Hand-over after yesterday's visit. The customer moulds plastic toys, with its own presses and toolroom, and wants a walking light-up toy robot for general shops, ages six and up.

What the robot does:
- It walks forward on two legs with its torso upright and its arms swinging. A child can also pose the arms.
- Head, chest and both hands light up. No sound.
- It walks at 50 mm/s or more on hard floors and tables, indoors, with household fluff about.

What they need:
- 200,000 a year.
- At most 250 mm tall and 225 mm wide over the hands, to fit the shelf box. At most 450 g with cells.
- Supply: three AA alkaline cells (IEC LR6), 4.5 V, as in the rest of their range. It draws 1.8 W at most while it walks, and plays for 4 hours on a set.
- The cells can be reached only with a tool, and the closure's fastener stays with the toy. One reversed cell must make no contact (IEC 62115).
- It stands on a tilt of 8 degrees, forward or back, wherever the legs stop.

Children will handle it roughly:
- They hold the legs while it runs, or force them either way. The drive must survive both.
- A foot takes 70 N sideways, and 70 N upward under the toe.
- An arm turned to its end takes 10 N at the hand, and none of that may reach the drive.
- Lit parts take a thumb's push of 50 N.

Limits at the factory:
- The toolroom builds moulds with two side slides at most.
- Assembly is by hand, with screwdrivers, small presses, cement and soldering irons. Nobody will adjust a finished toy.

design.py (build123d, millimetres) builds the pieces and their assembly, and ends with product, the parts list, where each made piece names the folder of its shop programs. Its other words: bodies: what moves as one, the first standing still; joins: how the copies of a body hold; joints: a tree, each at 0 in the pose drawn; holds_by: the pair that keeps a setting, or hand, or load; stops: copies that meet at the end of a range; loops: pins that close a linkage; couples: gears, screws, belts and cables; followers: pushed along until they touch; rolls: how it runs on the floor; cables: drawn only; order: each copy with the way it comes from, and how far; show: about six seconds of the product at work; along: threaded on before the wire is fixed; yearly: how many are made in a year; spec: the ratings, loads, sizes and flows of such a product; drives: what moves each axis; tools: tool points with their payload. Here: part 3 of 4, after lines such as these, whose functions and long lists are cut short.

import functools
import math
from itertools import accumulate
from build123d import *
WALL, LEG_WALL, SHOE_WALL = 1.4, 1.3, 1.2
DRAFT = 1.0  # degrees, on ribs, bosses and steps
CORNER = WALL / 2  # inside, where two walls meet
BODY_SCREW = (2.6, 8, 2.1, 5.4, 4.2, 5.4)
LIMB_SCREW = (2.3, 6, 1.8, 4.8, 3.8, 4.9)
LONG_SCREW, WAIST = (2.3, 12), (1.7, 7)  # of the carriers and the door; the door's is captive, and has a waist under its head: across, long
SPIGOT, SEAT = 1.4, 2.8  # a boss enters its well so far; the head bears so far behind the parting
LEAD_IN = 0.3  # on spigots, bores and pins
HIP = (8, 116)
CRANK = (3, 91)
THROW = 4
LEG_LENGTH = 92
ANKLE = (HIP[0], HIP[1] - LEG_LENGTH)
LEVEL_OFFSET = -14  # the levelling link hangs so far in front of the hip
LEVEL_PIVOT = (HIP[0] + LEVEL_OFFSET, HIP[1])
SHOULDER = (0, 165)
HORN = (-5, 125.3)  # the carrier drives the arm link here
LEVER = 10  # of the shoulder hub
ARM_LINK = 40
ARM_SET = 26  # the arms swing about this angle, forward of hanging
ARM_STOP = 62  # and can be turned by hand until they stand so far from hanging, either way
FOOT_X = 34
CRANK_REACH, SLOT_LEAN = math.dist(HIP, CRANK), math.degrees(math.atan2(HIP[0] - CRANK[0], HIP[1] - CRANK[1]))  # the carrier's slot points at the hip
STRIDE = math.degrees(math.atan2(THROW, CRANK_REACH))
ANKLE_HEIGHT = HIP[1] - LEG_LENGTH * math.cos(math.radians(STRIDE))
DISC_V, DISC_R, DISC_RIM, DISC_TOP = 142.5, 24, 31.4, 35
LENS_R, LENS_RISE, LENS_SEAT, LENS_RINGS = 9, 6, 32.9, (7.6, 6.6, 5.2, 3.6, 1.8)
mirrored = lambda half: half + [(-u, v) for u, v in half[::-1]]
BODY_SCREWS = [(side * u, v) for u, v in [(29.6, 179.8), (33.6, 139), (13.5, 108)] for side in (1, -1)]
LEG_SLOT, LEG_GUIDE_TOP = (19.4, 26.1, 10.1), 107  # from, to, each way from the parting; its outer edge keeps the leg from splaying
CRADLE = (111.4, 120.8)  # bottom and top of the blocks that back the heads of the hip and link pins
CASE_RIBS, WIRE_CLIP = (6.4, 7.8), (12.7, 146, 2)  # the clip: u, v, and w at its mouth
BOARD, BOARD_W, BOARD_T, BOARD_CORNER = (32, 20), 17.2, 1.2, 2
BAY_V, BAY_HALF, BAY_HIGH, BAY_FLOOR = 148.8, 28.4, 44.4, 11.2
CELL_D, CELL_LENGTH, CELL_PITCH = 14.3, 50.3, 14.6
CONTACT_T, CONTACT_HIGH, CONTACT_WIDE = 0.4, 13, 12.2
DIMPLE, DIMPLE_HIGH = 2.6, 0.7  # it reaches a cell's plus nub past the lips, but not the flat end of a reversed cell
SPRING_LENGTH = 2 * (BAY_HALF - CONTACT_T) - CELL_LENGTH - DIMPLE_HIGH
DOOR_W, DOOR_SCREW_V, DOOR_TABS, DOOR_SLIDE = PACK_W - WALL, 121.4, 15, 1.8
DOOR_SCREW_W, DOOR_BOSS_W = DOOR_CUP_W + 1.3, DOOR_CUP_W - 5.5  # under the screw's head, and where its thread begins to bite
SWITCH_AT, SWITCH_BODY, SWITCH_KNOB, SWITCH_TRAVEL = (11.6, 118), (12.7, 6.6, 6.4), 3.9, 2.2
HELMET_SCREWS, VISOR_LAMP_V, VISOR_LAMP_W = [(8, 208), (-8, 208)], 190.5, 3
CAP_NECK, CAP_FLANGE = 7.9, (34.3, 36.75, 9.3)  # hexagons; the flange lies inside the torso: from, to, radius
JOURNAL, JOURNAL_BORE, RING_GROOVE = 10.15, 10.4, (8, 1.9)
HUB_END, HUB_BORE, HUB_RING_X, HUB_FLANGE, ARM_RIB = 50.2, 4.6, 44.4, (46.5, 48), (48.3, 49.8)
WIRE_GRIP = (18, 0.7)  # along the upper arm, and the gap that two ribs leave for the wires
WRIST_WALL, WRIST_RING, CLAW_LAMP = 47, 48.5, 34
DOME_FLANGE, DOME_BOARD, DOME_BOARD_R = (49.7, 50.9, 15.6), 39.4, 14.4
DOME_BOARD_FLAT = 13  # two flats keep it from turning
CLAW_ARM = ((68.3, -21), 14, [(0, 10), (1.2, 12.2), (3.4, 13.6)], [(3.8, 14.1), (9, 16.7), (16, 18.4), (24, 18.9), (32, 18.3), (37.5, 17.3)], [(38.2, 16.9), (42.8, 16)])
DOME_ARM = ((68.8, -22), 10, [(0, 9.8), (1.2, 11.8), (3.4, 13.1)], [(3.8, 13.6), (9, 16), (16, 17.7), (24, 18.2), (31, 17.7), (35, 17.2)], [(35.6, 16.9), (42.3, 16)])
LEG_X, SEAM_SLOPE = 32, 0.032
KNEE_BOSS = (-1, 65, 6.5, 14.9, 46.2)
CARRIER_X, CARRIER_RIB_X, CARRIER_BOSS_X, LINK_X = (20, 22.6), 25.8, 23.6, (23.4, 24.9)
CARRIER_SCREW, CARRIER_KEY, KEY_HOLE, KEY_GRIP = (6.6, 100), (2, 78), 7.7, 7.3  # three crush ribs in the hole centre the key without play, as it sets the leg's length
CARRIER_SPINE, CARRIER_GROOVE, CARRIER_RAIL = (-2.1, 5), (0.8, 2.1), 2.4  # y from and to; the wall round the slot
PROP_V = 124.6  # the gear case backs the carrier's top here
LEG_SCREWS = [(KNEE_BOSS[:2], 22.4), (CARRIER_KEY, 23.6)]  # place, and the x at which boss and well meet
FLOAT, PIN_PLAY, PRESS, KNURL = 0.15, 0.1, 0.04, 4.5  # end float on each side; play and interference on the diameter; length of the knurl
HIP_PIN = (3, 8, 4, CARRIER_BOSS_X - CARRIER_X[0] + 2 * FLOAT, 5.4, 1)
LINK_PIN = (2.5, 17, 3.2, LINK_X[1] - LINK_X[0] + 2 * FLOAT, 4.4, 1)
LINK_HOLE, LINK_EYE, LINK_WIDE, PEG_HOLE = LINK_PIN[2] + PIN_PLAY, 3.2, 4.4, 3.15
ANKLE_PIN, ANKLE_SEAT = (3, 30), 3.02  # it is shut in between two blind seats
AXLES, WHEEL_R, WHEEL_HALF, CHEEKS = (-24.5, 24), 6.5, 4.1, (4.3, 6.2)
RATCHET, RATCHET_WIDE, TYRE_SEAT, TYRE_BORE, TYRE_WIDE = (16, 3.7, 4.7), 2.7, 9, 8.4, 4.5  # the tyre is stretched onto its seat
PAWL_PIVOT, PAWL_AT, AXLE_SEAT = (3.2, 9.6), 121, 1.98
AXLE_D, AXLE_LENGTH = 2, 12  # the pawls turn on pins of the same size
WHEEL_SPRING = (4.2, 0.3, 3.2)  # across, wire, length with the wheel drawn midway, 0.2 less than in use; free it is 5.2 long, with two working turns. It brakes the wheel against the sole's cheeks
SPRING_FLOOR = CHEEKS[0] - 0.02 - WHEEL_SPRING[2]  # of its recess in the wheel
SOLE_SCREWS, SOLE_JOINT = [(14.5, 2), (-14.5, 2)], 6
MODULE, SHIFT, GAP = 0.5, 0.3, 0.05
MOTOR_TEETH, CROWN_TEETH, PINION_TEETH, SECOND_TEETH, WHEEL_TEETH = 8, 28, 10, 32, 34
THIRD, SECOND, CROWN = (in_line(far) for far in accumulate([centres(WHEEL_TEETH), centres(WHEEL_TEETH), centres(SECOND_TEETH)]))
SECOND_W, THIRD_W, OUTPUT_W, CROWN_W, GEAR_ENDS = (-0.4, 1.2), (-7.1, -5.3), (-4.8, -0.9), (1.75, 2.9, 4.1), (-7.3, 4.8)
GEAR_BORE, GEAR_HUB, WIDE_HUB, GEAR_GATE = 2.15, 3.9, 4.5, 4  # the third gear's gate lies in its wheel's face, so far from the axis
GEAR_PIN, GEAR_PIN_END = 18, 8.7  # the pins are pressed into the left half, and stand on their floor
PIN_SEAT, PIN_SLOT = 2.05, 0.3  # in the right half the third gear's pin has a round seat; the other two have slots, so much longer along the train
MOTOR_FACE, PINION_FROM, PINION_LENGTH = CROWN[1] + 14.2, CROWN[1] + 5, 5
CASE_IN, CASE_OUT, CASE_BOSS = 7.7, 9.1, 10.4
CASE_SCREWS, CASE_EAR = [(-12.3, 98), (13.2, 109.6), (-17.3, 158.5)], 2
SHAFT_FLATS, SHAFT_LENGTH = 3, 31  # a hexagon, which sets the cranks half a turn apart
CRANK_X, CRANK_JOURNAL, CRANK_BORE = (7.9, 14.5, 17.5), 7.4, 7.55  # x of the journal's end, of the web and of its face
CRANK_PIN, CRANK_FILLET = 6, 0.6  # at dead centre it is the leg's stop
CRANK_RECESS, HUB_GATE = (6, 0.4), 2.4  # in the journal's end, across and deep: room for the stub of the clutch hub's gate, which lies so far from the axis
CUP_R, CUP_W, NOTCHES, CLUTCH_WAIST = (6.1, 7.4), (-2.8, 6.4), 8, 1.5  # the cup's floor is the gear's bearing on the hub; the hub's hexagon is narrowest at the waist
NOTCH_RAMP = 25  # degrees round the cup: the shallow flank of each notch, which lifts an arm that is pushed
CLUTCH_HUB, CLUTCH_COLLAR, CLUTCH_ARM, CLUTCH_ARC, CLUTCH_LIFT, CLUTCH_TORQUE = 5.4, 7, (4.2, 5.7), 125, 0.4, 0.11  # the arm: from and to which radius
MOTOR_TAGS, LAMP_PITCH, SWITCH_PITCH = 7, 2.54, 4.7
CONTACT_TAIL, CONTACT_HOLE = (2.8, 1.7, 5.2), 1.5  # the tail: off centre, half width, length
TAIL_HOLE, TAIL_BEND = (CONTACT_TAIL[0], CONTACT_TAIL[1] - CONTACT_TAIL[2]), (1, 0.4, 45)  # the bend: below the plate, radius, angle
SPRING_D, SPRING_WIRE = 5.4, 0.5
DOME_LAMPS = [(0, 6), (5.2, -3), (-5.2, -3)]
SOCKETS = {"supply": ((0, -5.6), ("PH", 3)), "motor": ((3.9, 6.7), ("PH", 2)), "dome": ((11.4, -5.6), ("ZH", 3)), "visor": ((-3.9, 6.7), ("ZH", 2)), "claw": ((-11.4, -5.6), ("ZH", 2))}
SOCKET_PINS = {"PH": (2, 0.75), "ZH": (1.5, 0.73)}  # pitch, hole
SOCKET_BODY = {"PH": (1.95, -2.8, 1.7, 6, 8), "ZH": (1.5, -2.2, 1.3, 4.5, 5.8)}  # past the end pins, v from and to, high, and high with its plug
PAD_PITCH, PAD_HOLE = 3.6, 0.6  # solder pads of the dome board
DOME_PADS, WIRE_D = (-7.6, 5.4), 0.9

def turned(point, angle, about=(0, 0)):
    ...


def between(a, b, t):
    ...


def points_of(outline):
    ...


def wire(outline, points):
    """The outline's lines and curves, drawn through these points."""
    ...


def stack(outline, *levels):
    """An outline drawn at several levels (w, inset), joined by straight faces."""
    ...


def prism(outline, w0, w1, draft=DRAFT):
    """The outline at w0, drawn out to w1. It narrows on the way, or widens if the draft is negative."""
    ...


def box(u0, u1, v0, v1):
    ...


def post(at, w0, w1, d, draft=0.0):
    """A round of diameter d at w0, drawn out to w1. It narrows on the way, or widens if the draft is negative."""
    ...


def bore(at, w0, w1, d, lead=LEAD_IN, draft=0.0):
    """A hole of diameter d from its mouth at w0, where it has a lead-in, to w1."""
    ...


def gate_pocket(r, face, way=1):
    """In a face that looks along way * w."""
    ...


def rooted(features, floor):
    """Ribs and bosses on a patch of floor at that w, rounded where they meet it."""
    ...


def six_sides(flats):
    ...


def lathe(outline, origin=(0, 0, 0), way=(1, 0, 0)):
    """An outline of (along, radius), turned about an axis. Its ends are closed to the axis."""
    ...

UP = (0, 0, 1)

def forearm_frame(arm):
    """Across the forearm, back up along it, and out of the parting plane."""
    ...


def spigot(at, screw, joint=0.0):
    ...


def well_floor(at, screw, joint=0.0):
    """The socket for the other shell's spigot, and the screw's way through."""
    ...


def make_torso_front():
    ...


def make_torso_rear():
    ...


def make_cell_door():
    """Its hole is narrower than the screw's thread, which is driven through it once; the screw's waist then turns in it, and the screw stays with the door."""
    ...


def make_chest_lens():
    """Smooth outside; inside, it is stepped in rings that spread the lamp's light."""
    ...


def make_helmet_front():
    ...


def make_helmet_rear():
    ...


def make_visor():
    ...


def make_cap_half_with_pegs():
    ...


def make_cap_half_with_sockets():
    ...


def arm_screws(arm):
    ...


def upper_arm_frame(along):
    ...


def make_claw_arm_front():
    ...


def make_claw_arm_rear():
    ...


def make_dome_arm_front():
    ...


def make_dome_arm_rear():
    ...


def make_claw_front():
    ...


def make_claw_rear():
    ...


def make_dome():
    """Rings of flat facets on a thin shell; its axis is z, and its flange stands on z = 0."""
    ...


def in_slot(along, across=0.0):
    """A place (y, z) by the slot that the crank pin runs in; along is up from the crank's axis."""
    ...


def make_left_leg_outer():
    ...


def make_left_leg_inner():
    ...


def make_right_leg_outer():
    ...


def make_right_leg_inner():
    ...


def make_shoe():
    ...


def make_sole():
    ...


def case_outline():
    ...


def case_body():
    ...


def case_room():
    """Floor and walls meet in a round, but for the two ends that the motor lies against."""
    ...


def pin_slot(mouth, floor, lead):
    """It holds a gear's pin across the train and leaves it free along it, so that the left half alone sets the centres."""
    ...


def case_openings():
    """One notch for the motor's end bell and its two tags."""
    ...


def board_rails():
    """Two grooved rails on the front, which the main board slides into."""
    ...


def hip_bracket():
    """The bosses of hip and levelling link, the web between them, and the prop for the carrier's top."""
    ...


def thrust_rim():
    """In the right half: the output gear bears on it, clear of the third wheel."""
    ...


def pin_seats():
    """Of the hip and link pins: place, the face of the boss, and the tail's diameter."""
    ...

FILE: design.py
def case_half(left):
    shafts, (ear_x, ear_z) = [THIRD, SECOND, CROWN], BODY_SCREWS[-2]
    fork = [(-2.95, 4), [turned((2.88, 0), a) for a in range(184, 357, 43)], (2.95, 4)]
    seat, bearing = abs(GEAR_ENDS[left]) + 0.2, CRANK_X[1] - 0.2
    with BuildPart() as half:
        add(case_body())
        add([post(at, -1, 5.5 if left else SEAT, 6.6, DRAFT) for at in CASE_SCREWS])
        loaded = [post(CRANK, CASE_OUT - 0.5, bearing, CRANK_BORE + 3.4, DRAFT), *hip_bracket()]
        add(loaded + board_rails())
        add(rooted(loaded, CASE_OUT) & stack(case_outline(), (CASE_OUT - 0.6, 0.85), (CASE_OUT + 2 * CORNER, 0.9)))
        add([post(at, CASE_OUT - 0.5, CASE_BOSS, 4.6, 3) for at in shafts])
        add(prism(box(-CASE_EAR - 0.04, 0.04, ear_z - 6.5, HIP[1]), CASE_OUT - 0.5, ear_x + 1.9, 0.5).cut(
            Solid.extrude(Face(wire(fork, [(-4, ear_z + dz, ear_x + dx) for dz, dx in points_of(fork)])), (6, 0, 0))))
        add(case_room().cut(*(post(at, seat, 10, 4.4, -3) for at in shafts), *[thrust_rim()] * (not left)), mode=Mode.SUBTRACT)
        add(case_openings(), mode=Mode.SUBTRACT)
        split(bisect_by=Plane.XY)
        add(bore(CRANK, bearing, CASE_IN - 0.6, CRANK_BORE, 0.5, 0.8), mode=Mode.SUBTRACT)
        for at, face, tail in pin_seats():  # beyond the knurl, each hole is cored from inside
            add([bore(at, face, face - KNURL - 1, tail - PRESS, 0.2), post(at, face - KNURL, -1, tail + 0.02, -0.8)], mode=Mode.SUBTRACT)
        if left:
            add([bore(at, seat, GEAR_PIN_END, 1.97, 0.45) for at in shafts], mode=Mode.SUBTRACT)
            add([spigot(at, LIMB_SCREW) for at in CASE_SCREWS])
            add([post(at, -2, 7, LIMB_SCREW[2] - 0.05, -0.6) for at in CASE_SCREWS], mode=Mode.SUBTRACT)
        else:
            floor = GEAR_PIN - GEAR_PIN_END + 0.15
            add([bore(THIRD, seat, floor, PIN_SEAT, 0.45), *(Pos(*at) * pin_slot(seat, floor, 0.45) for at in (SECOND, CROWN))], mode=Mode.SUBTRACT)
            add([well_floor(at, LIMB_SCREW) for at in CASE_SCREWS], mode=Mode.SUBTRACT)
            mirror(about=Plane.YZ, mode=Mode.REPLACE)
    return half.part


def make_gear_case_left():
    return case_half(left=True)


def make_gear_case_right():
    return case_half(left=False)


def teeth(count, shift, w0, w1):
    """Involute teeth of 20 degrees with round roots, thinned for backlash and long enough to mesh at the widest centres; the first one points along u."""
    pitch, alpha = MODULE * count / 2, math.radians(20)
    base, tip, root = pitch * math.cos(alpha), pitch + MODULE * ((1 if shift > 0 else 1.15) + shift), pitch - MODULE * (1.35 - shift)
    involute = lambda r: math.tan(a := math.acos(min(base / r, 1))) - a
    half = lambda r: math.degrees((math.pi / 2 + 2 * shift * math.tan(alpha) - 0.04) / count + involute(pitch) - involute(r))
    blend = root + MODULE * (0.24 if shift > 0 else 0.4)
    foot, edges = max(base, blend), []
    for k in range(count):
        spot = lambda r, way, tooth=k: (*turned((r, 0), 360 * tooth / count + way * half(r)), w0)
        for way in (-1, 1):
            edges.append(Edge.make_three_point_arc(spot(foot, way), spot((foot + tip) / 2, way), spot(tip, way)))
            edges += [Edge.make_line(spot(blend, way), spot(foot, way))] if foot > blend else []
        edges += [Edge.make_line(spot(tip, -1), spot(tip, 1)), Edge.make_three_point_arc(spot(blend, 1), spot(root, 0, k + 0.5), spot(blend, -1, k + 1))]
    return Solid.extrude(Face(Wire(edges)), (0, 0, w1 - w0))


def make_motor_pinion():
    with BuildPart() as pinion:
        add(teeth(MOTOR_TEETH, SHIFT, 0, PINION_LENGTH))
        add(bore((0, 0), PINION_LENGTH, -1, 2 - PRESS, 0.15), mode=Mode.SUBTRACT)
    return pinion.part


def make_crown_gear():
    tip, face, back = CROWN_W
    inner, outer = MODULE * CROWN_TEETH / 2 - 0.3, MODULE * CROWN_TEETH / 2 + 1
    flank = lambda r, top, foot: Wire.make_polygon([(r, -top, tip), (r, top, tip), (r, foot, face + 0.1), (r, -foot, face + 0.1)])
    with BuildPart() as gear:
        add(post((0, 0), face, back, 2 * outer + 0.2))
        with PolarLocations(0, CROWN_TEETH):
            add(Solid.make_loft([flank(inner, 0.2, 0.48), flank(outer, 0.11, 0.6)], ruled=True))
        add([teeth(PINION_TEETH, SHIFT, SECOND_W[0] - 0.3, face), post((0, 0), back, GEAR_ENDS[1], WIDE_HUB, 0.5), post((0, 0), SECOND_W[0] - 0.3, GEAR_ENDS[0], GEAR_HUB, 0.7)])
        add([bore((0, 0), GEAR_ENDS[1], -1, GEAR_BORE), post((0, 0), -1, -8, GEAR_BORE, -0.6)], mode=Mode.SUBTRACT)
    return gear.part


def make_second_gear():
    with BuildPart() as gear:
        add([teeth(SECOND_TEETH, -SHIFT, *SECOND_W), teeth(PINION_TEETH, SHIFT, GEAR_ENDS[0], SECOND_W[0]), post((0, 0), SECOND_W[1], GEAR_ENDS[1], WIDE_HUB, 0.5)])
        add(bore((0, 0), GEAR_ENDS[1], -8, GEAR_BORE), mode=Mode.SUBTRACT)
    return gear.part


def make_third_gear():
    with BuildPart() as gear:
        add([teeth(WHEEL_TEETH, -SHIFT, *THIRD_W), teeth(PINION_TEETH, SHIFT, THIRD_W[1], OUTPUT_W[1])])
        add([post((0, 0), THIRD_W[0], GEAR_ENDS[0], WIDE_HUB), post((0, 0), OUTPUT_W[1], GEAR_ENDS[1], GEAR_HUB - 0.1, 0.8)])
        add([bore((0, 0), GEAR_ENDS[1], 0, GEAR_BORE + 0.12, draft=0.8), post((0, 0), 0.5, -8, GEAR_BORE), gate_pocket(GEAR_GATE, THIRD_W[0], -1)], mode=Mode.SUBTRACT)
    return gear.part


def nose(tip, base):
    """A detent on the u axis, with flanks at 45 degrees."""
    return [(base, base - tip - 0.2), (tip, -0.2), (tip, 0.2), (base, tip - base + 0.2)]


def cup_room(grow=0.0):
    """The inside of the output gear's cup; like the hub's arms, it has its sizes half way up. A notch's steep flank pulls an arm, and its ramp pushes it without wedging it."""
    (floor, rim), r = CUP_W, CUP_R[0] + grow
    taper = (rim - floor) / 2 * math.tan(math.radians(0.55))
    outline = [*nose(r + CLUTCH_LIFT + 0.06, r - 0.6)[:3], turned((r - 0.07, 0), NOTCH_RAMP)]
    notch = stack(outline, (floor - grow, taper), (rim + 1, -1.2 * taper))
    return lathe([(floor - grow, r - taper), (rim + 1, r + 1.2 * taper)], way=UP).fuse(*(Rot(0, 0, 360 * k / NOTCHES) * notch for k in range(NOTCHES)))


def make_output_gear():
    """It turns on the clutch hub only while the clutch slips."""
    with BuildPart() as gear:
        add([teeth(WHEEL_TEETH, -SHIFT, *OUTPUT_W), post((0, 0), OUTPUT_W[1], CUP_W[1], 2 * CUP_R[1] + 0.3, 0.55)])
        add([cup_room(), bore((0, 0), CUP_W[0], OUTPUT_W[0] - 1, CLUTCH_HUB + 0.1)], mode=Mode.SUBTRACT)
    return gear.part


def make_clutch_hub():
    """The gear pulls each arm by its nose, which lies on the u axis."""
    (inner, outer), (floor, rim), end, half = CLUTCH_ARM, CUP_W, CRANK_X[0] - 0.2, 1.1
    taper, tip = (rim - floor) / 2 * math.tan(math.radians(0.55)), nose(CUP_R[0] + CLUTCH_LIFT, outer - 0.1)
    on_spoke = lambda r, side: turned((r, side * half), -CLUTCH_ARC)
    arc = lambda r, a0, a1: [turned((r, 0), a0 + (a1 - a0) * k / 6) for k in range(7)]
    arm = [on_spoke(2.1, -1), on_spoke(outer - 1, -1), arc(outer, 1 - CLUTCH_ARC, -11), *tip[1:], arc(inner, 12, 24 - CLUTCH_ARC), on_spoke(inner - 0.75, 1), on_spoke(2.1, 1)]
    with BuildPart() as hub:
        add(lathe([(OUTPUT_W[0], CLUTCH_HUB / 2 - LEAD_IN), (OUTPUT_W[0] + LEAD_IN, CLUTCH_HUB / 2), (floor + 0.1, CLUTCH_HUB / 2), (rim, CLUTCH_HUB / 2 + 2 * taper),
                   (rim, CLUTCH_COLLAR / 2), (end, CLUTCH_COLLAR / 2 - 0.05)], way=UP))
        with PolarLocations(0, 2):
            add(stack(arm, (floor + 0.1, taper), (rim, -taper)))
        add(Rot(0, 0, HEXAGON_TURN) * stack(six_sides(SHAFT_FLATS + 0.06), (OUTPUT_W[0] - 1, -0.075), (CLUTCH_WAIST, 0), (end - LEAD_IN, -0.06), (end + 0.1, -0.45)), mode=Mode.SUBTRACT)
    return hub.part


def shaft_profile():
    """(r, z), over the hexagon's corners."""
    r, end = 0.6 * SHAFT_FLATS, SHAFT_LENGTH / 2
    return [(0, -end), (r - 0.5, -end), (r, 0.5 - end), (r, end - 0.5), (r - 0.5, end), (0, end)]


def make_crankshaft():
    with BuildPart() as shaft:
        with BuildSketch():
            RegularPolygon(SHAFT_FLATS / 2, 6, major_radius=False)
        extrude(amount=SHAFT_LENGTH / 2, both=True)
        add(lathe([(z, r) for r, z in shaft_profile()], way=UP), mode=Mode.INTERSECT)
    return shaft.part


def make_axle():
    """Knurled at the end that goes in last."""
    with BuildPart() as axle:
        Cylinder(AXLE_D / 2, AXLE_LENGTH)
        chamfer(axle.edges().filter_by(GeomType.CIRCLE), 0.2)
    return axle.part

def make_crank():
    """Its journal runs in the gear case right up to the web, and the shaft bottoms in it."""
    (end, web, face), r, pin, blend, tip = CRANK_X, CRANK_JOURNAL / 2, CRANK_PIN / 2, CRANK_FILLET, CARRIER_X[1] + 0.2
    mouth = end + CRANK_RECESS[1]
    with BuildPart() as crank:
        add([post((0, 0), face, web, 2 * (THROW + pin + blend) + 0.1, 0.5), lathe([(end, r - 0.06 - LEAD_IN), (end + LEAD_IN, r - 0.06), (web, r)], way=UP)])
        add(lathe([(face, pin), (tip - 0.4, pin - 0.04), (tip, pin - 0.4)], (THROW, 0, 0), UP))
        fillet([edge for edge in crank.edges().filter_by(GeomType.CIRCLE) if abs(edge.radius - pin) < 0.01], blend)
        add(post((THROW, 0), tip + 1, face + 1, 2.4, DRAFT), mode=Mode.SUBTRACT)
        add(post((0, 0), end - 0.1, mouth, CRANK_RECESS[0], DRAFT), mode=Mode.SUBTRACT)
        add(stack(six_sides(SHAFT_FLATS - 0.04), (mouth - 0.1, -0.5), (mouth + 0.4, 0), (SHAFT_LENGTH / 2, 0)), mode=Mode.SUBTRACT)
    return crank.part


def pin_profile(pin):
    """(r, z): its shoulder stands on z = 0, and its tail is knurled next to it."""
    tail, length, shoulder, grip, head, high = pin
    return [(0, -length), (tail / 2 - LEAD_IN, -length), (tail / 2, 0.5 - length), (tail / 2, 0), (shoulder / 2, 0), (shoulder / 2, grip), (head / 2, grip),
            (head / 2, grip + high - 0.2), (head / 2 - 0.2, grip + high), (0, grip + high)]


def headed_pin(sizes):
    with BuildPart() as pin:
        with BuildSketch(Plane.XZ):
            Polygon(*pin_profile(sizes), align=None)
        revolve(axis=Axis.Z)
    return pin.part


def make_hip_pin():
    return headed_pin(HIP_PIN)


def make_link_pin():
    return headed_pin(LINK_PIN)


# ================================================================ links
def leg_carrier():
    """Two deep ribs take a sideways force on the foot to the guide in the belt and to the prop on the gear case; no hole cuts them where they bend most."""
    (front, rear), (y, z), crown = CARRIER_SPINE, CARRIER_SCREW, HORN[1] + 2.7
    web, top, wide = CARRIER_X[1] - CARRIER_X[0], CARRIER_RIB_X - CARRIER_X[0], CRANK_PIN / 2 + 0.125 + CARRIER_RAIL
    spine = [in_slot(-THROW - 2, -wide), in_slot(-THROW - 2, wide), in_slot(THROW + 1, wide), (y + 2.9, z + 0.6), (y + 1.6, z + 2.6), (rear, z + 4.6), (rear, LEG_GUIDE_TOP + 1), (rear - 0.5, CRADLE[0]),
             (rear - 0.5, crown), (front + 0.7, crown), (front + 0.7, CRADLE[0]), (front, LEG_GUIDE_TOP), (front, CRANK[1] + THROW)]
    with BuildPart() as ribs:
        add(prism(spine, web, top, 0.6))
        add(prism(box(*CARRIER_GROOVE, CRANK[1], crown + 1), web - 0.1, top + 1, -0.6), mode=Mode.SUBTRACT)
        split(bisect_by=Plane((0, CRANK[1] + THROW + 1, top), z_dir=(0, 0.24, -1)))
        split(bisect_by=Plane((0, CRADLE[0], top), z_dir=(0, -0.17, -1)))
    with BuildPart() as carrier:
        with BuildSketch():
            Polygon(*spine, align=None)
            Polygon((rear - 1, z + 1), (y + 1.2, z + 1), (y + 1.2, LEG_GUIDE_TOP + 1), (HIP[0] + 2.6, HIP[1] - 2.6), (HIP[0], HIP[1] + 3.8), (rear - 1, PROP_V), align=None)
            for a, b, across in [(HORN, (CARRIER_GROOVE[1], HORN[1]), 5.8), (in_slot(-THROW), CARRIER_KEY, 9.6)]:
                SlotCenterPoint(between(a, b, 0.5), b, across)
            for at, d in [(HIP, 7.7), (CARRIER_KEY, KEY_HOLE + 3.2)]:
                with Locations(at):
                    Circle(d / 2)
        extrude(amount=web)
        add([ribs.part, post(HIP, web, CARRIER_BOSS_X - CARRIER_X[0], 7.6)])
        for start, deep, taper in [(0, web, 0), (web, top, -0.6)]:
            with BuildSketch(Plane.XY.offset(start)):
                with Locations(CRANK):
                    SlotCenterToCenter(2 * THROW + 0.4, CRANK_PIN + 0.25, rotation=90 - SLOT_LEAN)
                with Locations(CARRIER_SCREW):
                    Circle(LONG_SCREW[0] / 2 + 0.1)
            extrude(amount=deep, taper=taper, mode=Mode.SUBTRACT)
        add([bore(HORN, 0, web + 0.1, PEG_HOLE), bore(CARRIER_KEY, 0, web + 0.1, KEY_HOLE), bore(HIP, CARRIER_BOSS_X - CARRIER_X[0], -1, HIP_PIN[2] + PIN_PLAY, 0.2)], mode=Mode.SUBTRACT)
        with Locations(CARRIER_KEY):
            with PolarLocations(KEY_GRIP / 2 + 0.6, 3, start_angle=90):
                add(lathe([(LEAD_IN, 0.3), (1, 0.6), (web, 0.6)], way=UP))
    return carrier.part


def make_left_leg_carrier():
    return leg_carrier()


def make_right_leg_carrier():
    return mirror(leg_carrier(), about=Plane.YZ)


def blanked(corners, holes, d, thickness):
    """A stamping from its corners (u, v, radius) and its holes."""
    with BuildPart() as blank:
        with BuildSketch() as flat:
            Polygon(*[c[:2] for c in corners], align=None)
            for u, v, r in corners:
                fillet(flat.vertices().sort_by_distance((u, v, 0))[0], r)
            with Locations(*holes):
                Circle(d / 2, mode=Mode.SUBTRACT)
        extrude(amount=thickness)
    return blank.part


def link_outline():
    """It leans back from the waist and the shin, and bows forward round the screw at the knee."""
    knee, eye, end, body = KNEE_BOSS[1] - HIP[1], LINK_EYE, -LEG_LENGTH, LINK_WIDE / 2
    path = [(0, eye, eye, eye - 0.1), (0, -1.6, eye, 3), (0.8, -6, body, 3), (0.8, -18, body, 12), (-0.5, -32, body, 12), (-0.5, knee - 6, body, 12), (0.8, knee - 20, body, 12),
            (0.8, end + 6, body, 3), (0, end + 1.6, eye, 3), (0, end - eye, eye, eye - 0.1)]  # u, v, half width, radius
    return [(u - half, v, r) for u, v, half, r in path] + [(u + half, v, r) for u, v, half, r in path[::-1]]


def make_levelling_link():
    """Steel, as it is a strut: it buckles at 300 N, which is 90 N on the toe."""
    return blanked(link_outline(), [(0, 0), (0, -LEG_LENGTH)], LINK_HOLE, LINK_X[1] - LINK_X[0])


def make_arm_link():
    with BuildPart() as link:
        with BuildSketch():
            SlotCenterToCenter(ARM_LINK, 5.6, rotation=90)
        extrude(amount=-2.6)
        add([lathe([(0, PEG_HOLE / 2 - 0.125), (2.5, PEG_HOLE / 2 - 0.125), (2.8, PEG_HOLE / 2 - 0.4)], (0, way * ARM_LINK / 2, 0), UP) for way in (1, -1)])
    return link.part


def make_shoulder_hub():
    """A hollow shaft along x for the arm's wires, with the lever in front. Its collar lies behind the cap's flange and takes a pull on the arm."""
    r, (groove, wide), (near, far), (x0, x1) = JOURNAL / 2, RING_GROOVE, HUB_FLANGE, CARRIER_X
    collar = CAP_FLANGE[0] - 1.8
    with BuildPart() as hub:
        add(lathe([(x0, 6.7), (x1, 6.7), (x1, r), (collar, r), (collar + 0.1, 6.7), (collar + 1.4, 6.7), (collar + 1.5, r), (HUB_RING_X - wide / 2, r), (HUB_RING_X - wide / 2 + 0.05, groove / 2),
                   (HUB_RING_X + wide / 2 - 0.05, groove / 2), (HUB_RING_X + wide / 2, r), (near, r), (near + 0.1, 6.5), (far - 0.1, 6.5), (far, r), (HUB_END - 0.4, r), (HUB_END, r - 0.4)]))
        with BuildSketch(Plane.YZ.offset(x0)):
            SlotCenterPoint((-LEVER / 2, 0), (-LEVER, 0), 6)
        extrude(amount=x1 - x0)
        add(hub_cores(), mode=Mode.SUBTRACT)
    return hub.part


def hub_cores():
    return [Plane.YZ * post((0, 0), CARRIER_X[0] - 1, HUB_END + 1, HUB_BORE + 0.6, 0.55), Plane.YZ * post((-LEVER, 0), CARRIER_X[0] - 1, CARRIER_X[1] + 1, PEG_HOLE)]


def make_ratchet_wheel():
    count, low, high = RATCHET
    flange = RATCHET_WIDE - WHEEL_HALF
    with BuildPart() as wheel:
        with BuildSketch(Plane.XY.offset(-WHEEL_HALF)):
            Polygon(*[turned((r, 0), PAWL_AT + 360 * k / count + ahead) for k in range(count) for r, ahead in ((low, 0), (high, 0), (high, 3))], align=None)
        extrude(amount=RATCHET_WIDE)
        add([post((0, 0), flange, flange + 0.9, TYRE_SEAT + 1.8), post((0, 0), flange + 0.9, WHEEL_HALF, TYRE_SEAT + 0.04, 0.5)])
        add(post((0, 0), SPRING_FLOOR, WHEEL_HALF + 1, WHEEL_SPRING[0] - PRESS, -DRAFT), mode=Mode.SUBTRACT)  # it grips the spring's last turn only
        add(post((0, 0), -5, 5, 2.15), mode=Mode.SUBTRACT)
    return wheel.part


def make_tyre():
    with BuildPart() as tyre:
        with BuildSketch():
            Circle(WHEEL_R)
            Circle(TYRE_BORE / 2, mode=Mode.SUBTRACT)
        extrude(amount=TYRE_WIDE)
        chamfer(tyre.edges().filter_by(GeomType.CIRCLE).group_by(SortBy.RADIUS)[-1], 0.4)
    return tyre.part


def make_pawl():
    """Drawn about its pin; its weight lays its tip behind a tooth."""
    count, low, high = RATCHET
    on_wheel = lambda r, a: tuple(p - q for p, q in zip(turned((r, 0), PAWL_AT + a), PAWL_PIVOT))
    with BuildPart() as pawl:
        with BuildSketch(Plane.XY.offset(0.1 - WHEEL_HALF)):
            Polygon(on_wheel(low + 0.12, -1.5), on_wheel(high + 0.01, 3 - 360 / count), (0.6, -1.6), (-0.4, 1.9), (-5.2, -1.4), on_wheel(high + 0.9, -1.5), align=None)
        extrude(amount=RATCHET_WIDE - 0.8)
        add(post((0, 0), 0.1 - WHEEL_HALF, WHEEL_HALF, 4.2, 0.5))
        add(post((0, 0), -5, 5, 2.15), mode=Mode.SUBTRACT)
    return pawl.part


# ================================================================ contacts and boards
def contact_outline(cells):
    half, r = (CELL_PITCH * (cells - 1) + CONTACT_WIDE) / 2, 0.6
    at, wide, long = CONTACT_TAIL
    tail = [(at - wide, 0, 0.3), (at - wide, -long, r), (at + wide, -long, r), (at + wide, 0, 0.3)]
    return [(-half, 0, r), *tail, (half, 0, r), (half, CONTACT_HIGH, r), (-half, CONTACT_HIGH, r)]


def dimples(cells):
    return [(CELL_PITCH * (k - (cells - 1) / 2), CELL_D / 2) for k in range(cells)]


def flat_contact(cells):
    cone = lambda at, z: post(at, z - 0.5, z + DIMPLE_HIGH, DIMPLE + 2 * DIMPLE_HIGH + 1, 45)
    with BuildPart() as plate:
        add(blanked(contact_outline(cells), [TAIL_HOLE], CONTACT_HOLE, CONTACT_T))
        add([cone(at, CONTACT_T).split(Plane.XY) for at in dimples(cells)])
        add([cone(at, 0) for at in dimples(cells)], mode=Mode.SUBTRACT)
    return plate.part


def bent_tail():
    """Where the tail lies once it is bent under the bay's floor, and how much of it the bend takes."""
    below, r, angle = TAIL_BEND
    taken = math.radians(angle) * (r + CONTACT_T / 2)
    return Pos(0, -below, CONTACT_T + r) * Rot(-angle, 0, 0) * Pos(0, below + taken, -CONTACT_T - r), taken


def contact(cells):
    flat, (below, r, angle), (bent, taken) = flat_contact(cells), TAIL_BEND, bent_tail()
    with BuildPart() as plate:
        add(flat.split(Plane.XZ.offset(below), Keep.BOTTOM))
        revolve(plate.faces().sort_by(Axis.Y)[0], Axis((0, -below, CONTACT_T + r), (-1, 0, 0)), angle)
        add(bent * flat.split(Plane.XZ.offset(below + taken)))
    return plate.part


def make_bridge_contact():
    return contact(2)


def make_end_contact():
    return contact(1)


def make_main_board():
    with BuildPart() as board:
        with BuildSketch():
            RectangleRounded(*BOARD, BOARD_CORNER)
            with Locations(*lamp_legs((0, 0))):
                Circle(0.45, mode=Mode.SUBTRACT)
            for at, (series, poles) in SOCKETS.values():
                with Locations(at), Locations(*socket_pins(series, poles)):
                    Circle(SOCKET_PINS[series][1] / 2, mode=Mode.SUBTRACT)
        extrude(amount=BOARD_T)
    return board.part


def make_dome_board():
    with BuildPart() as board:
        with BuildSketch():
            Circle(DOME_BOARD_R)
            Rectangle(2 * DOME_BOARD_R + 1, 2 * DOME_BOARD_FLAT, mode=Mode.INTERSECT)
            with Locations(*[leg for at in DOME_LAMPS for leg in lamp_legs(at)]):
                Circle(0.45, mode=Mode.SUBTRACT)
            with Locations(*lamp_legs(DOME_PADS, PAD_PITCH)):
                Circle(PAD_HOLE / 2, mode=Mode.SUBTRACT)
        extrude(amount=BOARD_T)
    return board.part


def lamp_legs(at, pitch=LAMP_PITCH):
    return [(at[0] + way * pitch / 2, at[1]) for way in (-1, 1)]


def socket_pins(series, poles):
    """From pin 1 on, about their middle."""
    return [(SOCKET_PINS[series][0] * (k - (poles - 1) / 2), 0) for k in range(poles)]


# ================================================================ bought parts
def make_motor():
    """130 size: the can from z = 0 down, its end bell and two tags."""
    with BuildPart() as motor:
        with BuildSketch():
            Circle(10)
            Rectangle(20, 15, mode=Mode.INTERSECT)
        extrude(amount=-25)
        add([post((0, 0), 0, 1.6, 6), post((0, 0), -25, -27, 10)])
        with Locations(*[(way * MOTOR_TAGS, 0, -26.75) for way in (1, -1)]):
            Box(0.4, 2, 3.5)
        add(post((0, 0), -24, 2, 2.06), mode=Mode.SUBTRACT)
    return motor.part


def make_motor_rotor():
    with BuildPart() as rotor:
        add(lathe([(-23.9, 1), (9.5 - LEAD_IN, 1), (9.5, 1 - LEAD_IN)], way=UP))
    return rotor.part


def make_capacitor():
    """A ceramic disc on two legs that reach the motor's tags."""
    with BuildPart() as capacitor:
        add(lathe([(-1, 1.8), (-0.5, 2.5), (0.5, 2.5), (1, 1.8)], (0, 0, 3), (0, 1, 0)))
        add([lathe([(0, 0.25), (MOTOR_TAGS - 0.2, 0.25)], (0, 0, 1.2), (way, 0, 0)) for way in (1, -1)])
    return capacitor.part


def make_lamp():
    with BuildPart() as lamp:
        with BuildSketch(Plane.XZ):
            with BuildLine():
                Polyline((0, 8.6), (0, 0), (2.9, 0), (2.9, 1), (2.5, 1), (2.5, 6.1))
                RadiusArc((2.5, 6.1), (0, 8.6), -2.5)
            make_face()
        revolve(axis=Axis.Z)
        with Locations(*lamp_legs((0, 0))):
            Box(0.5, 0.5, 3.4, align=(Align.CENTER, Align.CENTER, Align.MAX))
    return lamp.part


def make_cell():
    with BuildPart() as cell:
        Cylinder(CELL_D / 2, CELL_LENGTH - 1.2, align=(Align.CENTER, Align.CENTER, Align.MIN))
        chamfer(cell.edges().filter_by(GeomType.CIRCLE), 0.45)
        Cylinder(2.55, CELL_LENGTH, align=(Align.CENTER, Align.CENTER, Align.MIN))
    return cell.part


def make_cell_spring():
    with BuildPart() as spring:
        with BuildSketch():
            Circle(SPRING_D / 2)
            Circle(SPRING_D / 2 - SPRING_WIRE, mode=Mode.SUBTRACT)
        extrude(amount=SPRING_LENGTH)
    return spring.part


def make_wheel_spring():
    across, thick, long = WHEEL_SPRING
    with BuildPart() as spring:
        with BuildSketch():
            Circle(across / 2)
            Circle(across / 2 - thick, mode=Mode.SUBTRACT)
        extrude(amount=long)
    return spring.part


def make_switch():
    """Its face is z = 0, with three tags behind."""
    long, wide, deep = SWITCH_BODY
    with BuildPart() as switch:
        Box(long, wide, deep, align=(Align.CENTER, Align.CENTER, Align.MAX))
        with Locations(*[(k * SWITCH_PITCH, 0, -deep - 1.5) for k in (-1, 0, 1)]):
            Box(0.7, 1.2, 3)
        with Locations((0, 0, -2)):
            Box(8 + SWITCH_TRAVEL, 5.1, 2.6, mode=Mode.SUBTRACT)
        Box(SWITCH_KNOB + 0.1 + SWITCH_TRAVEL, SWITCH_KNOB + 0.1, 2, mode=Mode.SUBTRACT)
    return switch.part


def make_switch_knob():
    with BuildPart() as knob:
        with Locations((0, 0, -2)):
            Box(8, 5, 2.5)
            Box(SWITCH_KNOB, SWITCH_KNOB, 7, align=(Align.CENTER, Align.CENTER, Align.MIN))
    return knob.part


def socket_sizes(series, poles):
    """Half its length, v from and to, its height, and the height with its plug."""
    past, *sizes = SOCKET_BODY[series]
    return socket_pins(series, poles)[-1][0] + past, *sizes


def plug_outline(kind, gap=0.0):
    """With the rib that keys it to the socket."""
    end, low, high, *_ = socket_sizes(*kind)
    half = end - 0.55 + gap
    return mirrored([(half, low + 0.55 - gap), (half, high - 0.55 + gap), (0.5 + gap, high - 0.55 + gap), (0.5 + gap, high + 10 * abs(gap))])


def jst_socket(kind):
    """It stands on z = 0, with its pins through the board, and grips its plug by friction."""
    end, low, high, tall, _ = socket_sizes(*kind)
    with BuildPart() as socket:
        add(prism(box(-end, end, low, high), 0, tall, 0))
        add(prism(plug_outline(kind, -0.015), 1.5, tall + 1, 0), mode=Mode.SUBTRACT)
        with Locations(*socket_pins(*kind)):
            Box(0.5, 0.5, 3.4, align=(Align.CENTER, Align.CENTER, Align.MAX))
    return socket.part


def jst_plug(kind):
    end, low, high, _, top = socket_sizes(*kind)
    with BuildPart() as plug:
        add([prism(plug_outline(kind), 1.5, top - 1, 0), prism(box(0.05 - end, end - 0.05, low, high), top - 1, top, 0)])
        add([post(at, top + 1, top - 2, 0.7 * SOCKET_PINS[kind[0]][0]) for at in socket_pins(*kind)], mode=Mode.SUBTRACT)
    return plug.part


def tapping_screw(screw):
    d, length = screw[:2]
    head, high = 1.9 * d, 0.83 * d
    with BuildPart() as made:
        add(lathe([(-length, 0.1 * d), (0.8 * d - length, d / 2), (0, d / 2), (0, head / 2), (0.58 * high, head / 2), (high, 0.335 * head)], way=UP))
        with Locations((0, 0, high)):
            for angle in (0, 90):
                Box(0.55 * head, 0.2 * d, high, rotation=(0, 0, angle), mode=Mode.SUBTRACT)
    return made.part


def make_captive_screw():
    with BuildPart() as screw:
        add(tapping_screw(LONG_SCREW))
        add(post((0, 0), 0, -WAIST[1], LONG_SCREW[0] + 1).cut(post((0, 0), 1, -WAIST[1] - 1, WAIST[0])), mode=Mode.SUBTRACT)
    return screw.part


def dowel(d, length):
    with BuildPart() as pin:
        Cylinder(d / 2, length, align=(Align.CENTER, Align.CENTER, Align.MIN))
        chamfer(pin.edges().filter_by(GeomType.CIRCLE), d / 10)
    return pin.part


def make_friction_ring():
    with BuildPart() as o_ring:
        Torus(RING_GROOVE[0] / 2 + 0.75, 0.75)
    return o_ring.part


# ================================================================ where the pieces stand; side 1 is the robot's left
SIDES = {1: "left", -1: "right"}
FRONT, REAR = Plane.XZ.location, Plane((0, 0, 0), (-1, 0, 0), (0, 1, 0)).location
FACING = {1: Plane.YZ.location, -1: Plane((0, 0, 0), (0, -1, 0), (-1, 0, 0)).location}
FLIP = Rot(180, 0, 0)


def on_axis(at, x=0.0, way=1):
    """A place on a crosswise axis (y, z), with its z along way * x."""
    return Pos(x, *at) * FACING[way]


def swing(about, angle):
    return Pos(0, *about) * Rot(angle, 0, 0) * Pos(0, -about[0], -about[1])


def heading(a, b):
    return math.degrees(math.atan2(b[1] - a[1], b[0] - a[0]))


def meshing(wheel, count, pinion, phase):
    """The turn of a wheel that puts a gap where the pinion has a tooth."""
    return heading(wheel, pinion) + (180 - (phase - heading(pinion, wheel)) * PINION_TEETH) / count


def hub_angle(horn):
    far = math.dist(horn, SHOULDER)
    return heading(SHOULDER, horn) + 180 - math.degrees(math.acos((far**2 + LEVER**2 - ARM_LINK**2) / (2 * far * LEVER)))


SECOND_TURN = meshing(SECOND, SECOND_TEETH, CROWN, 0)
THIRD_TURN = meshing(THIRD, WHEEL_TEETH, SECOND, SECOND_TURN)
OUTPUT_TURN = meshing(CRANK, WHEEL_TEETH, THIRD, THIRD_TURN)
HEXAGON_TURN = 180 - SLOT_LEAN - OUTPUT_TURN  # of the crankshaft in the clutch hub
leg_at = {s: swing(HIP, -s * STRIDE) for s in SIDES}
ankle_at = {s: turned(ANKLE, -s * STRIDE, HIP) for s in SIDES}
foot_at = {s: Pos(s * FOOT_X, ankle_at[s][0] - ANKLE[0], 0) for s in SIDES}
link_foot = {s: (ankle_at[s][0] + LEVEL_OFFSET, ANKLE_HEIGHT) for s in SIDES}
horn_at = {s: turned(HORN, -s * STRIDE, HIP) for s in SIDES}
hub_turn = {s: hub_angle(horn_at[s]) for s in SIDES}
lever_at = {s: turned((SHOULDER[0] - LEVER, SHOULDER[1]), hub_turn[s], SHOULDER) for s in SIDES}
arm_at = {s: Pos(0, *SHOULDER) * Rot(hub_turn[s] - ARM_SET, 0, 0) for s in SIDES}
drawn_arm = {1: arm_at[1] * FRONT, -1: arm_at[-1] * REAR}
forearm_at = {1: drawn_arm[1] * forearm_frame(DOME_ARM), -1: drawn_arm[-1] * forearm_frame(CLAW_ARM)}
down_forearm = lambda s, along: forearm_at[s] * Pos(0, -along) * Rot(90, 0, 0)
motor_at = Plane((0, CROWN[0], MOTOR_FACE), (0, 1, 0), (0, 0, -1)).location
board_at = FRONT * Pos(0, DISC_V, BOARD_W)
socket_at = {name: board_at * Pos(*at, BOARD_T) for name, (at, _) in SOCKETS.items()}
sockets_of = lambda kind: [socket_at[name] for name, (_, its) in SOCKETS.items() if its == kind]
KINDS = PH3, PH2, ZH3, ZH2 = list(dict.fromkeys(kind for _, kind in SOCKETS.values()))
dome_board_at = down_forearm(1, DOME_BOARD)
visor_lamp_at = REAR * Pos(0, VISOR_LAMP_V, VISOR_LAMP_W) * FLIP
switch_at = REAR * Pos(*SWITCH_AT, DOOR_W - WALL)
bay_end = lambda end, cell: REAR * Plane((end * BAY_HALF, BAY_V + cell * CELL_PITCH, BAY_FLOOR), (0, -end, 0), (-end, 0, 0)).location
SPRING_ENDS = [(-1, 1), (1, 0), (-1, -1)]  # end of the bay, cell
spring_at = [bay_end(end, cell) * Pos(0, CELL_D / 2, CONTACT_T) for end, cell in SPRING_ENDS]
WHEELS = [(s, name, y) for s in SIDES for name, y in zip(("front", "rear"), AXLES)]
wheel_at = [foot_at[s] * on_axis((y, WHEEL_R)) for s, _, y in WHEELS]

if __name__ == "__main__":
    body_screw, limb_screw, lamp, o_ring, spring, cell = tapping_screw(BODY_SCREW), tapping_screw(LIMB_SCREW), make_lamp(), make_friction_ring(), make_cell_spring(), make_cell()
    cap_pegs, cap_sockets, shoe, sole, wheel, tyre, pawl = make_cap_half_with_pegs(), make_cap_half_with_sockets(), make_shoe(), make_sole(), make_ratchet_wheel(), make_tyre(), make_pawl()
    crank, level_link, arm_link, hub = make_crank(), make_levelling_link(), make_arm_link(), make_shoulder_hub()
    hip_pin, link_pin, ankle_pin, gear_pin, axle = make_hip_pin(), make_link_pin(), dowel(*ANKLE_PIN), dowel(2, GEAR_PIN), make_axle()
    end_contact, bridge, long_screw, wheel_spring = make_end_contact(), make_bridge_contact(), tapping_screw(LONG_SCREW), make_wheel_spring()
    socket, plug = {kind: jst_socket(kind) for kind in KINDS}, {kind: jst_plug(kind) for kind in KINDS}
    flat_at = lambda s, span: FACING[1] * Pos(0, 0, min(s * x for x in span))
    assembly = Compound(children=[
        FRONT * make_torso_front(),  # Torso front-1
        REAR * make_torso_rear(),  # Torso rear-1
        REAR * make_cell_door(),  # Cell door-1
        FRONT * Pos(0, DISC_V, LENS_SEAT) * make_chest_lens(),  # Chest lens-1
        FRONT * make_helmet_front(),  # Helmet front-1
        REAR * make_helmet_rear(),  # Helmet rear-1
        FRONT * make_visor(),  # Visor-1
        *[Pos(0, *SHOULDER) * (FRONT if s > 0 else REAR) * cap_pegs for s in SIDES],  # Cap half with pegs
        *[Pos(0, *SHOULDER) * (REAR if s > 0 else FRONT) * cap_sockets for s in SIDES],  # Cap half with sockets
        arm_at[1] * FRONT * make_dome_arm_front(),  # Dome arm front-1
        arm_at[1] * REAR * make_dome_arm_rear(),  # Dome arm rear-1
        down_forearm(1, DOME_FLANGE[0]) * make_dome(),  # Dome-1
        arm_at[-1] * FRONT * make_claw_arm_front(),  # Claw arm front-1
        arm_at[-1] * REAR * make_claw_arm_rear(),  # Claw arm rear-1
        forearm_at[-1] * Rot(0, 180, 0) * make_claw_front(),  # Claw front-1
        forearm_at[-1] * make_claw_rear(),  # Claw rear-1
        leg_at[1] * Pos(LEG_X, 0, 0) * FACING[1] * make_left_leg_outer(),  # Left leg outer-1
        leg_at[1] * Pos(LEG_X, 0, 0) * FACING[-1] * make_left_leg_inner(),  # Left leg inner-1
        leg_at[-1] * Pos(-LEG_X, 0, 0) * FACING[-1] * make_right_leg_outer(),  # Right leg outer-1
        leg_at[-1] * Pos(-LEG_X, 0, 0) * FACING[1] * make_right_leg_inner(),  # Right leg inner-1
        *[foot_at[s] * shoe for s in SIDES],  # Shoe
        *[foot_at[s] * sole for s in SIDES],  # Sole
        *[place * wheel for place in wheel_at],  # Ratchet wheel
        *[place * Pos(0, 0, WHEEL_HALF - TYRE_WIDE - 0.1) * tyre for place in wheel_at],  # Tyre
        *[place * Pos(0, 0, SPRING_FLOOR) * wheel_spring for place in wheel_at],  # Wheel spring
        *[place * Pos(*PAWL_PIVOT) * pawl for place in wheel_at],  # Pawl
        *[place * axle for place in wheel_at],  # Axle
        *[place * Pos(*PAWL_PIVOT) * axle for place in wheel_at],  # Pawl pin
        FACING[1] * make_gear_case_left(),  # Gear case left-1
        FACING[-1] * make_gear_case_right(),  # Gear case right-1
        motor_at * make_motor(),  # Motor-1
        motor_at * make_motor_rotor(),  # Motor rotor-1
        motor_at * Pos(0, 0, -26.6) * FLIP * make_capacitor(),  # Motor capacitor-1
        Pos(0, CROWN[0], PINION_FROM) * Rot(0, 0, 180 / MOTOR_TEETH) * make_motor_pinion(),  # Motor pinion-1
        on_axis(CROWN) * make_crown_gear(),  # Crown gear-1
        on_axis(SECOND) * Rot(0, 0, SECOND_TURN) * make_second_gear(),  # Second gear-1
        on_axis(THIRD) * Rot(0, 0, THIRD_TURN) * make_third_gear(),  # Third gear-1
        on_axis(CRANK) * Rot(0, 0, OUTPUT_TURN) * make_output_gear(),  # Output gear-1
        on_axis(CRANK) * Rot(0, 0, OUTPUT_TURN) * make_clutch_hub(),  # Clutch hub-1
        *[on_axis(at, GEAR_PIN_END - GEAR_PIN) * gear_pin for at in (CROWN, SECOND, THIRD)],  # Gear pin
        on_axis(CRANK) * Rot(0, 0, -SLOT_LEAN) * make_crankshaft(),  # Crankshaft-1
        *[on_axis(CRANK, way=s) * Rot(0, 0, 180 - s * SLOT_LEAN) * crank for s in SIDES],  # Crank
        leg_at[1] * Pos(CARRIER_X[0], 0, 0) * FACING[1] * make_left_leg_carrier(),  # Left leg carrier-1
        leg_at[-1] * Pos(-CARRIER_X[0], 0, 0) * FACING[-1] * make_right_leg_carrier(),  # Right leg carrier-1
        *[Pos(0, *LEVEL_PIVOT) * Rot(-s * STRIDE, 0, 0) * flat_at(s, LINK_X) * level_link for s in SIDES],  # Levelling link
        *[on_axis(HIP, s * (CARRIER_X[0] - FLOAT), s) * hip_pin for s in SIDES],  # Hip pin
        *[place * link_pin for s in SIDES for place in (on_axis(link_foot[s], s * (LINK_X[1] + FLOAT), -s), on_axis(LEVEL_PIVOT, s * (LINK_X[0] - FLOAT), s))],  # Link pin
        *[on_axis(ankle_at[s], s * FOOT_X - ANKLE_PIN[1] / 2) * ankle_pin for s in SIDES],  # Ankle pin
        *[Pos(s * (CARRIER_X[0] - 0.2), *between(horn_at[s], lever_at[s], 0.5)) * Rot(heading(horn_at[s], lever_at[s]) - 90, 0, 0) * FACING[s] * arm_link for s in SIDES],  # Arm link
        *[Pos(0, *SHOULDER) * Rot(hub_turn[s], 0, 0) * Rot(0, 90 - 90 * s, 0) * hub for s in SIDES],  # Shoulder hub
        *[on_axis(SHOULDER, s * HUB_RING_X) * o_ring for s in SIDES],  # Friction ring
        down_forearm(-1, WRIST_RING) * o_ring,  # Friction ring-3
        *[bay_end(end, end) * end_contact for end in (1, -1)],  # End contact
        *[bay_end(end, -end / 2) * bridge for end in (1, -1)],  # Bridge contact
        *[place * spring for place in spring_at],  # Cell spring
        *[place * Pos(0, 0, SPRING_LENGTH) * cell for place in spring_at],  # Cell
        switch_at * make_switch(),  # Switch-1
        switch_at * Pos(-SWITCH_TRAVEL / 2, 0) * make_switch_knob(),  # Switch knob-1
        board_at * make_main_board(),  # Main board-1
        *[place * socket[PH3] for place in sockets_of(PH3)],  # PH3 socket
        *[place * socket[PH2] for place in sockets_of(PH2)],  # PH2 socket
        *[place * socket[ZH3] for place in sockets_of(ZH3)],  # ZH3 socket
        *[place * socket[ZH2] for place in sockets_of(ZH2)],  # ZH2 socket
        *[place * plug[PH3] for place in sockets_of(PH3)],  # PH3 plug
        *[place * plug[PH2] for place in sockets_of(PH2)],  # PH2 plug
        *[place * plug[ZH3] for place in sockets_of(ZH3)],  # ZH3 plug
        *[place * plug[ZH2] for place in sockets_of(ZH2)],  # ZH2 plug
        dome_board_at * make_dome_board(),  # Dome board-1
        board_at * Pos(0, 0, BOARD_T) * lamp,  # Green lamp-1
        visor_lamp_at * lamp,  # Green lamp-2
        dome_board_at * Pos(*DOME_LAMPS[1], BOARD_T) * lamp,  # Green lamp-3
        down_forearm(-1, CLAW_LAMP) * lamp,  # Red lamp-1
        dome_board_at * Pos(*DOME_LAMPS[0], BOARD_T) * lamp,  # Red lamp-2
        dome_board_at * Pos(*DOME_LAMPS[2], BOARD_T) * lamp,  # Blue lamp-1
        *[REAR * Pos(*at, SEAT) * body_screw for at in BODY_SCREWS],  # Torso screw
        *[REAR * Pos(*at, SEAT) * limb_screw for at in HELMET_SCREWS],  # Helmet screw
        *[arm_at[s] * REAR * Pos(-s * u, v, SEAT) * limb_screw for s, arm in [(1, DOME_ARM), (-1, CLAW_ARM)] for u, v in arm_screws(arm)],  # Arm screw
        *[leg_at[s] * on_axis(at, s * (x - SEAT), -s) * limb_screw for s in SIDES for at, x in LEG_SCREWS],  # Leg screw
        *[leg_at[s] * on_axis(CARRIER_SCREW, s * CARRIER_X[0], -s) * long_screw for s in SIDES],  # Carrier screw
        *[foot_at[s] * Pos(*at, SOLE_JOINT - SEAT) * FLIP * limb_screw for s in SIDES for at in SOLE_SCREWS],  # Sole screw
        *[on_axis(at, -SEAT, -1) * limb_screw for at in CASE_SCREWS],  # Case screw
        REAR * Pos(0, DOOR_SCREW_V, DOOR_SCREW_W) * make_captive_screw(),  # Door screw-1
    ])

# ================================================================ the product
X, Y, Z = [1, 0, 0], [0, 1, 0], [0, 0, 1]
way = lambda axis, sign: [sign * c for c in axis]
spot = lambda place, *at: [round(c, 2) for c in (place * Pos(*at)).position]
aim = lambda place, *along: [round(c, 4) for c in (place * Pos(*along)).position - place.position]
number = {1: 1, -1: 2}
two = lambda name, s: [f"{name}-{2 * number[s] - 1}", f"{name}-{2 * number[s]}"]
each = lambda name, count: [f"{name}-{k + 1}" for k in range(count)]
jst = lambda part: [copy for series, poles in KINDS for copy in each(f"{series}{poles} {part}", len(sockets_of((series, poles))))]
put = lambda copies, side=None, travel=30: {"put": copies if isinstance(copies, list) else [copies], **({"from": side, "travel": travel} if side else {})}
rolled_on = lambda ring: {"put": [ring], "in_place": "opened"}
group = lambda name, *steps: {"group": name, "steps": list(steps)}
made = lambda names, material, finish, **more: {name: {"folder": name.lower().replace(" ", "_"), "material": material, "finish": finish, **more} for name in names}
ARM_NAME, CAP_NAME = {1: "Dome arm", -1: "Claw arm"}, {1: "Cap half with sockets", -1: "Cap half with pegs"}  # the rear half of each cap
arm_slip = {s: [round(ARM_SET - hub_turn[s] + end, 1) for end in (-ARM_STOP, ARM_STOP)] for s in SIDES}


def lead(colour, *stations):
    """A wire through (body, point) stations, smooth from one to the next."""
    points = [Vector(*at) for _, at in stations]
    runs = [(b - a).normalized() for a, b in zip(points, points[1:])]
    ways = [(a + b).normalized() for a, b in zip(runs[:1] + runs, runs + runs[-1:])]
    return {"d": WIRE_D, "finish": f"{colour} plastic", "through": [[body, list(at), [round(c, 3) for c in w]] for (body, at), w in zip(stations, ways)]}


def inside(*points):
    return [("frame", at) for at in points]


def from_plug(name, pole, way):
    """Out of a plug, and in a bend up (way 1) or down; plus is pin 1, minus the last."""
    kind = SOCKETS[name][1]
    return [spot(socket_at[name], pole * socket_pins(*kind)[0][0], way * v, socket_sizes(*kind)[-1] + w) for v, w in [(0, 0), (2.9, 2.9), (5.8, 0)]]


def through_clip(s, place, way=1):
    """Up through the clip beside the gear case, or down; three wires lie one behind the other in it."""
    u, v, w = WIRE_CLIP
    return [[s * u, w + 0.7 + place, v + way * up] for up in (-4.6, -1.8, 1.8, 4.6)]

def arm_lead(s, pole):
    """From its plug in a slack loop to the clip, through the hollow hub, which takes up the shoulder's twist, and through the grip in the upper arm."""
    body, (y0, z0), out = f"{SIDES[s]} arm", SHOULDER, 0.5 * pole * s
    u = s * WIRE_CLIP[0]
    way_in = inside(*from_plug("dome" if s > 0 else "claw", pole, -1), [u - s * (1 + 2 * out), -17, 130.6], [u - s * (0.5 + out), -9, 132 - out], [u, -3.5, 133.6 - out], [u, 1.2 + out, 136.6 - out],
                    *through_clip(s, 0.5 + out), [u, 2.4 + out, 158], [u + s * (2 - out), 0.6, z0 - 1.4 + out], [s * 20.5, y0, z0 + out], [s * 34, y0, z0 + out])
    grip = [spot(upper_arm_frame(WIRE_GRIP[0] + along), out, 0, 0)[:2] for along in (-2, 2, 8)]
    in_arm = [spot(arm_at[s], s * u, 0, v) for u, v in [*[(u + out, v + out) for u, v in [(48.6, 0), (52.4, -2.2), (53.6, -7.6), (57.8, -11)]], *grip]]
    if s > 0:
        u, w = DOME_PADS[0] + pole * PAD_PITCH / 2, DOME_PADS[1]
        tail = [spot(forearm_at[s], u + 3, -16, w - 1), spot(forearm_at[s], u, -32, w), spot(forearm_at[s], u, -DOME_BOARD, w)]
    else:
        tail = [spot(forearm_at[s], -pole * u, -along, w) for u, along, w in [(5, 15, -1.5), (7.4, 24.5, 0), (5.4, 30, 0), (LAMP_PITCH / 2 + 0.25, CLAW_LAMP - 2.8, 0)]]
    return lead("red" if pole > 0 else "black", *way_in, *[(body, at) for at in in_arm + tail])


def over_case(name, pole):
    """From a plug up between the ribs that steady the gear case, and over its top."""
    way_out = from_plug(name, pole, 1)[:2]
    x = way_out[0][0]
    return [*way_out, [x, -27.4, 157], [x, -22.4, 163], [x, -16, 166.4]]


def visor_lead(pole):
    u = -pole * LAMP_PITCH / 2
    return lead("red" if pole > 0 else "black", *inside(*over_case("visor", pole), [u - 5, -8, 167.6], [u - 3.6, -1, 171.6], [u, 1.5, 177], [u, 3.6, 183.5], [u, VISOR_LAMP_W + 2.4, VISOR_LAMP_V - 0.25]))


def motor_lead(pole):
    tag = CROWN[0] - pole * MOTOR_TAGS
    return lead("red" if pole > 0 else "black", *inside(*over_case("motor", pole), *[[5.4, -2, 167]] * (pole < 0), [1, tag, MOTOR_FACE + 27.8]))


def supply_loop(s):
    """Down through the clip and forward to the supply's plug."""
    u = s * WIRE_CLIP[0]
    return [[s * 19.5, 6, 147], [s * 18.6, 5.8, 152], [s * 15.4, 5.2, 154], *through_clip(s, 2, -1), [u, 4, 135], [s * 12, -2, 129.5], [s * 10.6, -13, 128.2], [s * 5, -20.5, 128.6], *from_plug("supply", -s, -1)[::-1]]


tail_at = lambda end: spot(bay_end(end, end) * bent_tail()[0], *TAIL_HOLE, 0)
tag_at = lambda k: spot(switch_at, k * SWITCH_PITCH, 0, -SWITCH_BODY[2] - 3)


def foot_steps(s):
    n, wheels = number[s], [2 * number[s] - 1, 2 * number[s]]
    return group(f"{SIDES[s]} foot", put(f"Sole-{n}"),
                 *[step for k in wheels for step in (group(f"wheel {k}", put(f"Ratchet wheel-{k}"), put(f"Tyre-{k}", X, 8), put(f"Wheel spring-{k}", X, 8)), put(f"@wheel {k}", Z))],
                 put(two("Axle", s), X), put(two("Pawl", s), Z), put(two("Pawl pin", s), X), put(f"Shoe-{n}", Z), put(two("Sole screw", s), way(Z, -1), 12),
                 put(f"Levelling link-{n}", way(X, -s)), put(two("Link pin", s)[0], way(X, -s)))


def leg_steps(s):
    n, name = number[s], SIDES[s].title()
    return group(f"{SIDES[s]} leg", put(f"{name} leg inner-1"), put(f"{name} leg carrier-1", way(X, s)), put(f"Ankle pin-{n}", way(X, s)), foot_steps(s), put(f"@{SIDES[s]} foot", way(X, s), 60),
                 put(f"{name} leg outer-1", way(X, s), 40), put([*two("Leg screw", s), f"Carrier screw-{n}"], way(X, -s), 15))


def arm_steps(s):
    n, ahead, behind = number[s], aim(arm_at[s], 0, -1, 0), aim(arm_at[s], 0, 1, 0)
    if s > 0:
        hand = [group("dome lamps", put("Dome board-1"), put(["Red lamp-2", "Green lamp-3", "Blue lamp-1"], aim(dome_board_at, 0, 0, 1), 10)), put("@dome lamps", ahead, 40), put("Dome-1", ahead, 40)]
    else:
        hand = [put("Red lamp-1", ahead), group("claw", put("Claw rear-1"), put("Claw front-1", ahead, 15), rolled_on("Friction ring-3")), put("@claw", ahead)]
    return group(f"{SIDES[s]} arm", put(f"{ARM_NAME[s]} rear-1"), group(f"hub {n}", put(f"Shoulder hub-{n}"), rolled_on(f"Friction ring-{n}")), put(f"@hub {n}", ahead),
                 *hand, put(f"{ARM_NAME[s]} front-1", ahead, 40), put(two("Arm screw", s), behind),
                 put(f"Cap half with sockets-{n}", way(Y, s)), put(f"Cap half with pegs-{n}", way(Y, -s)))
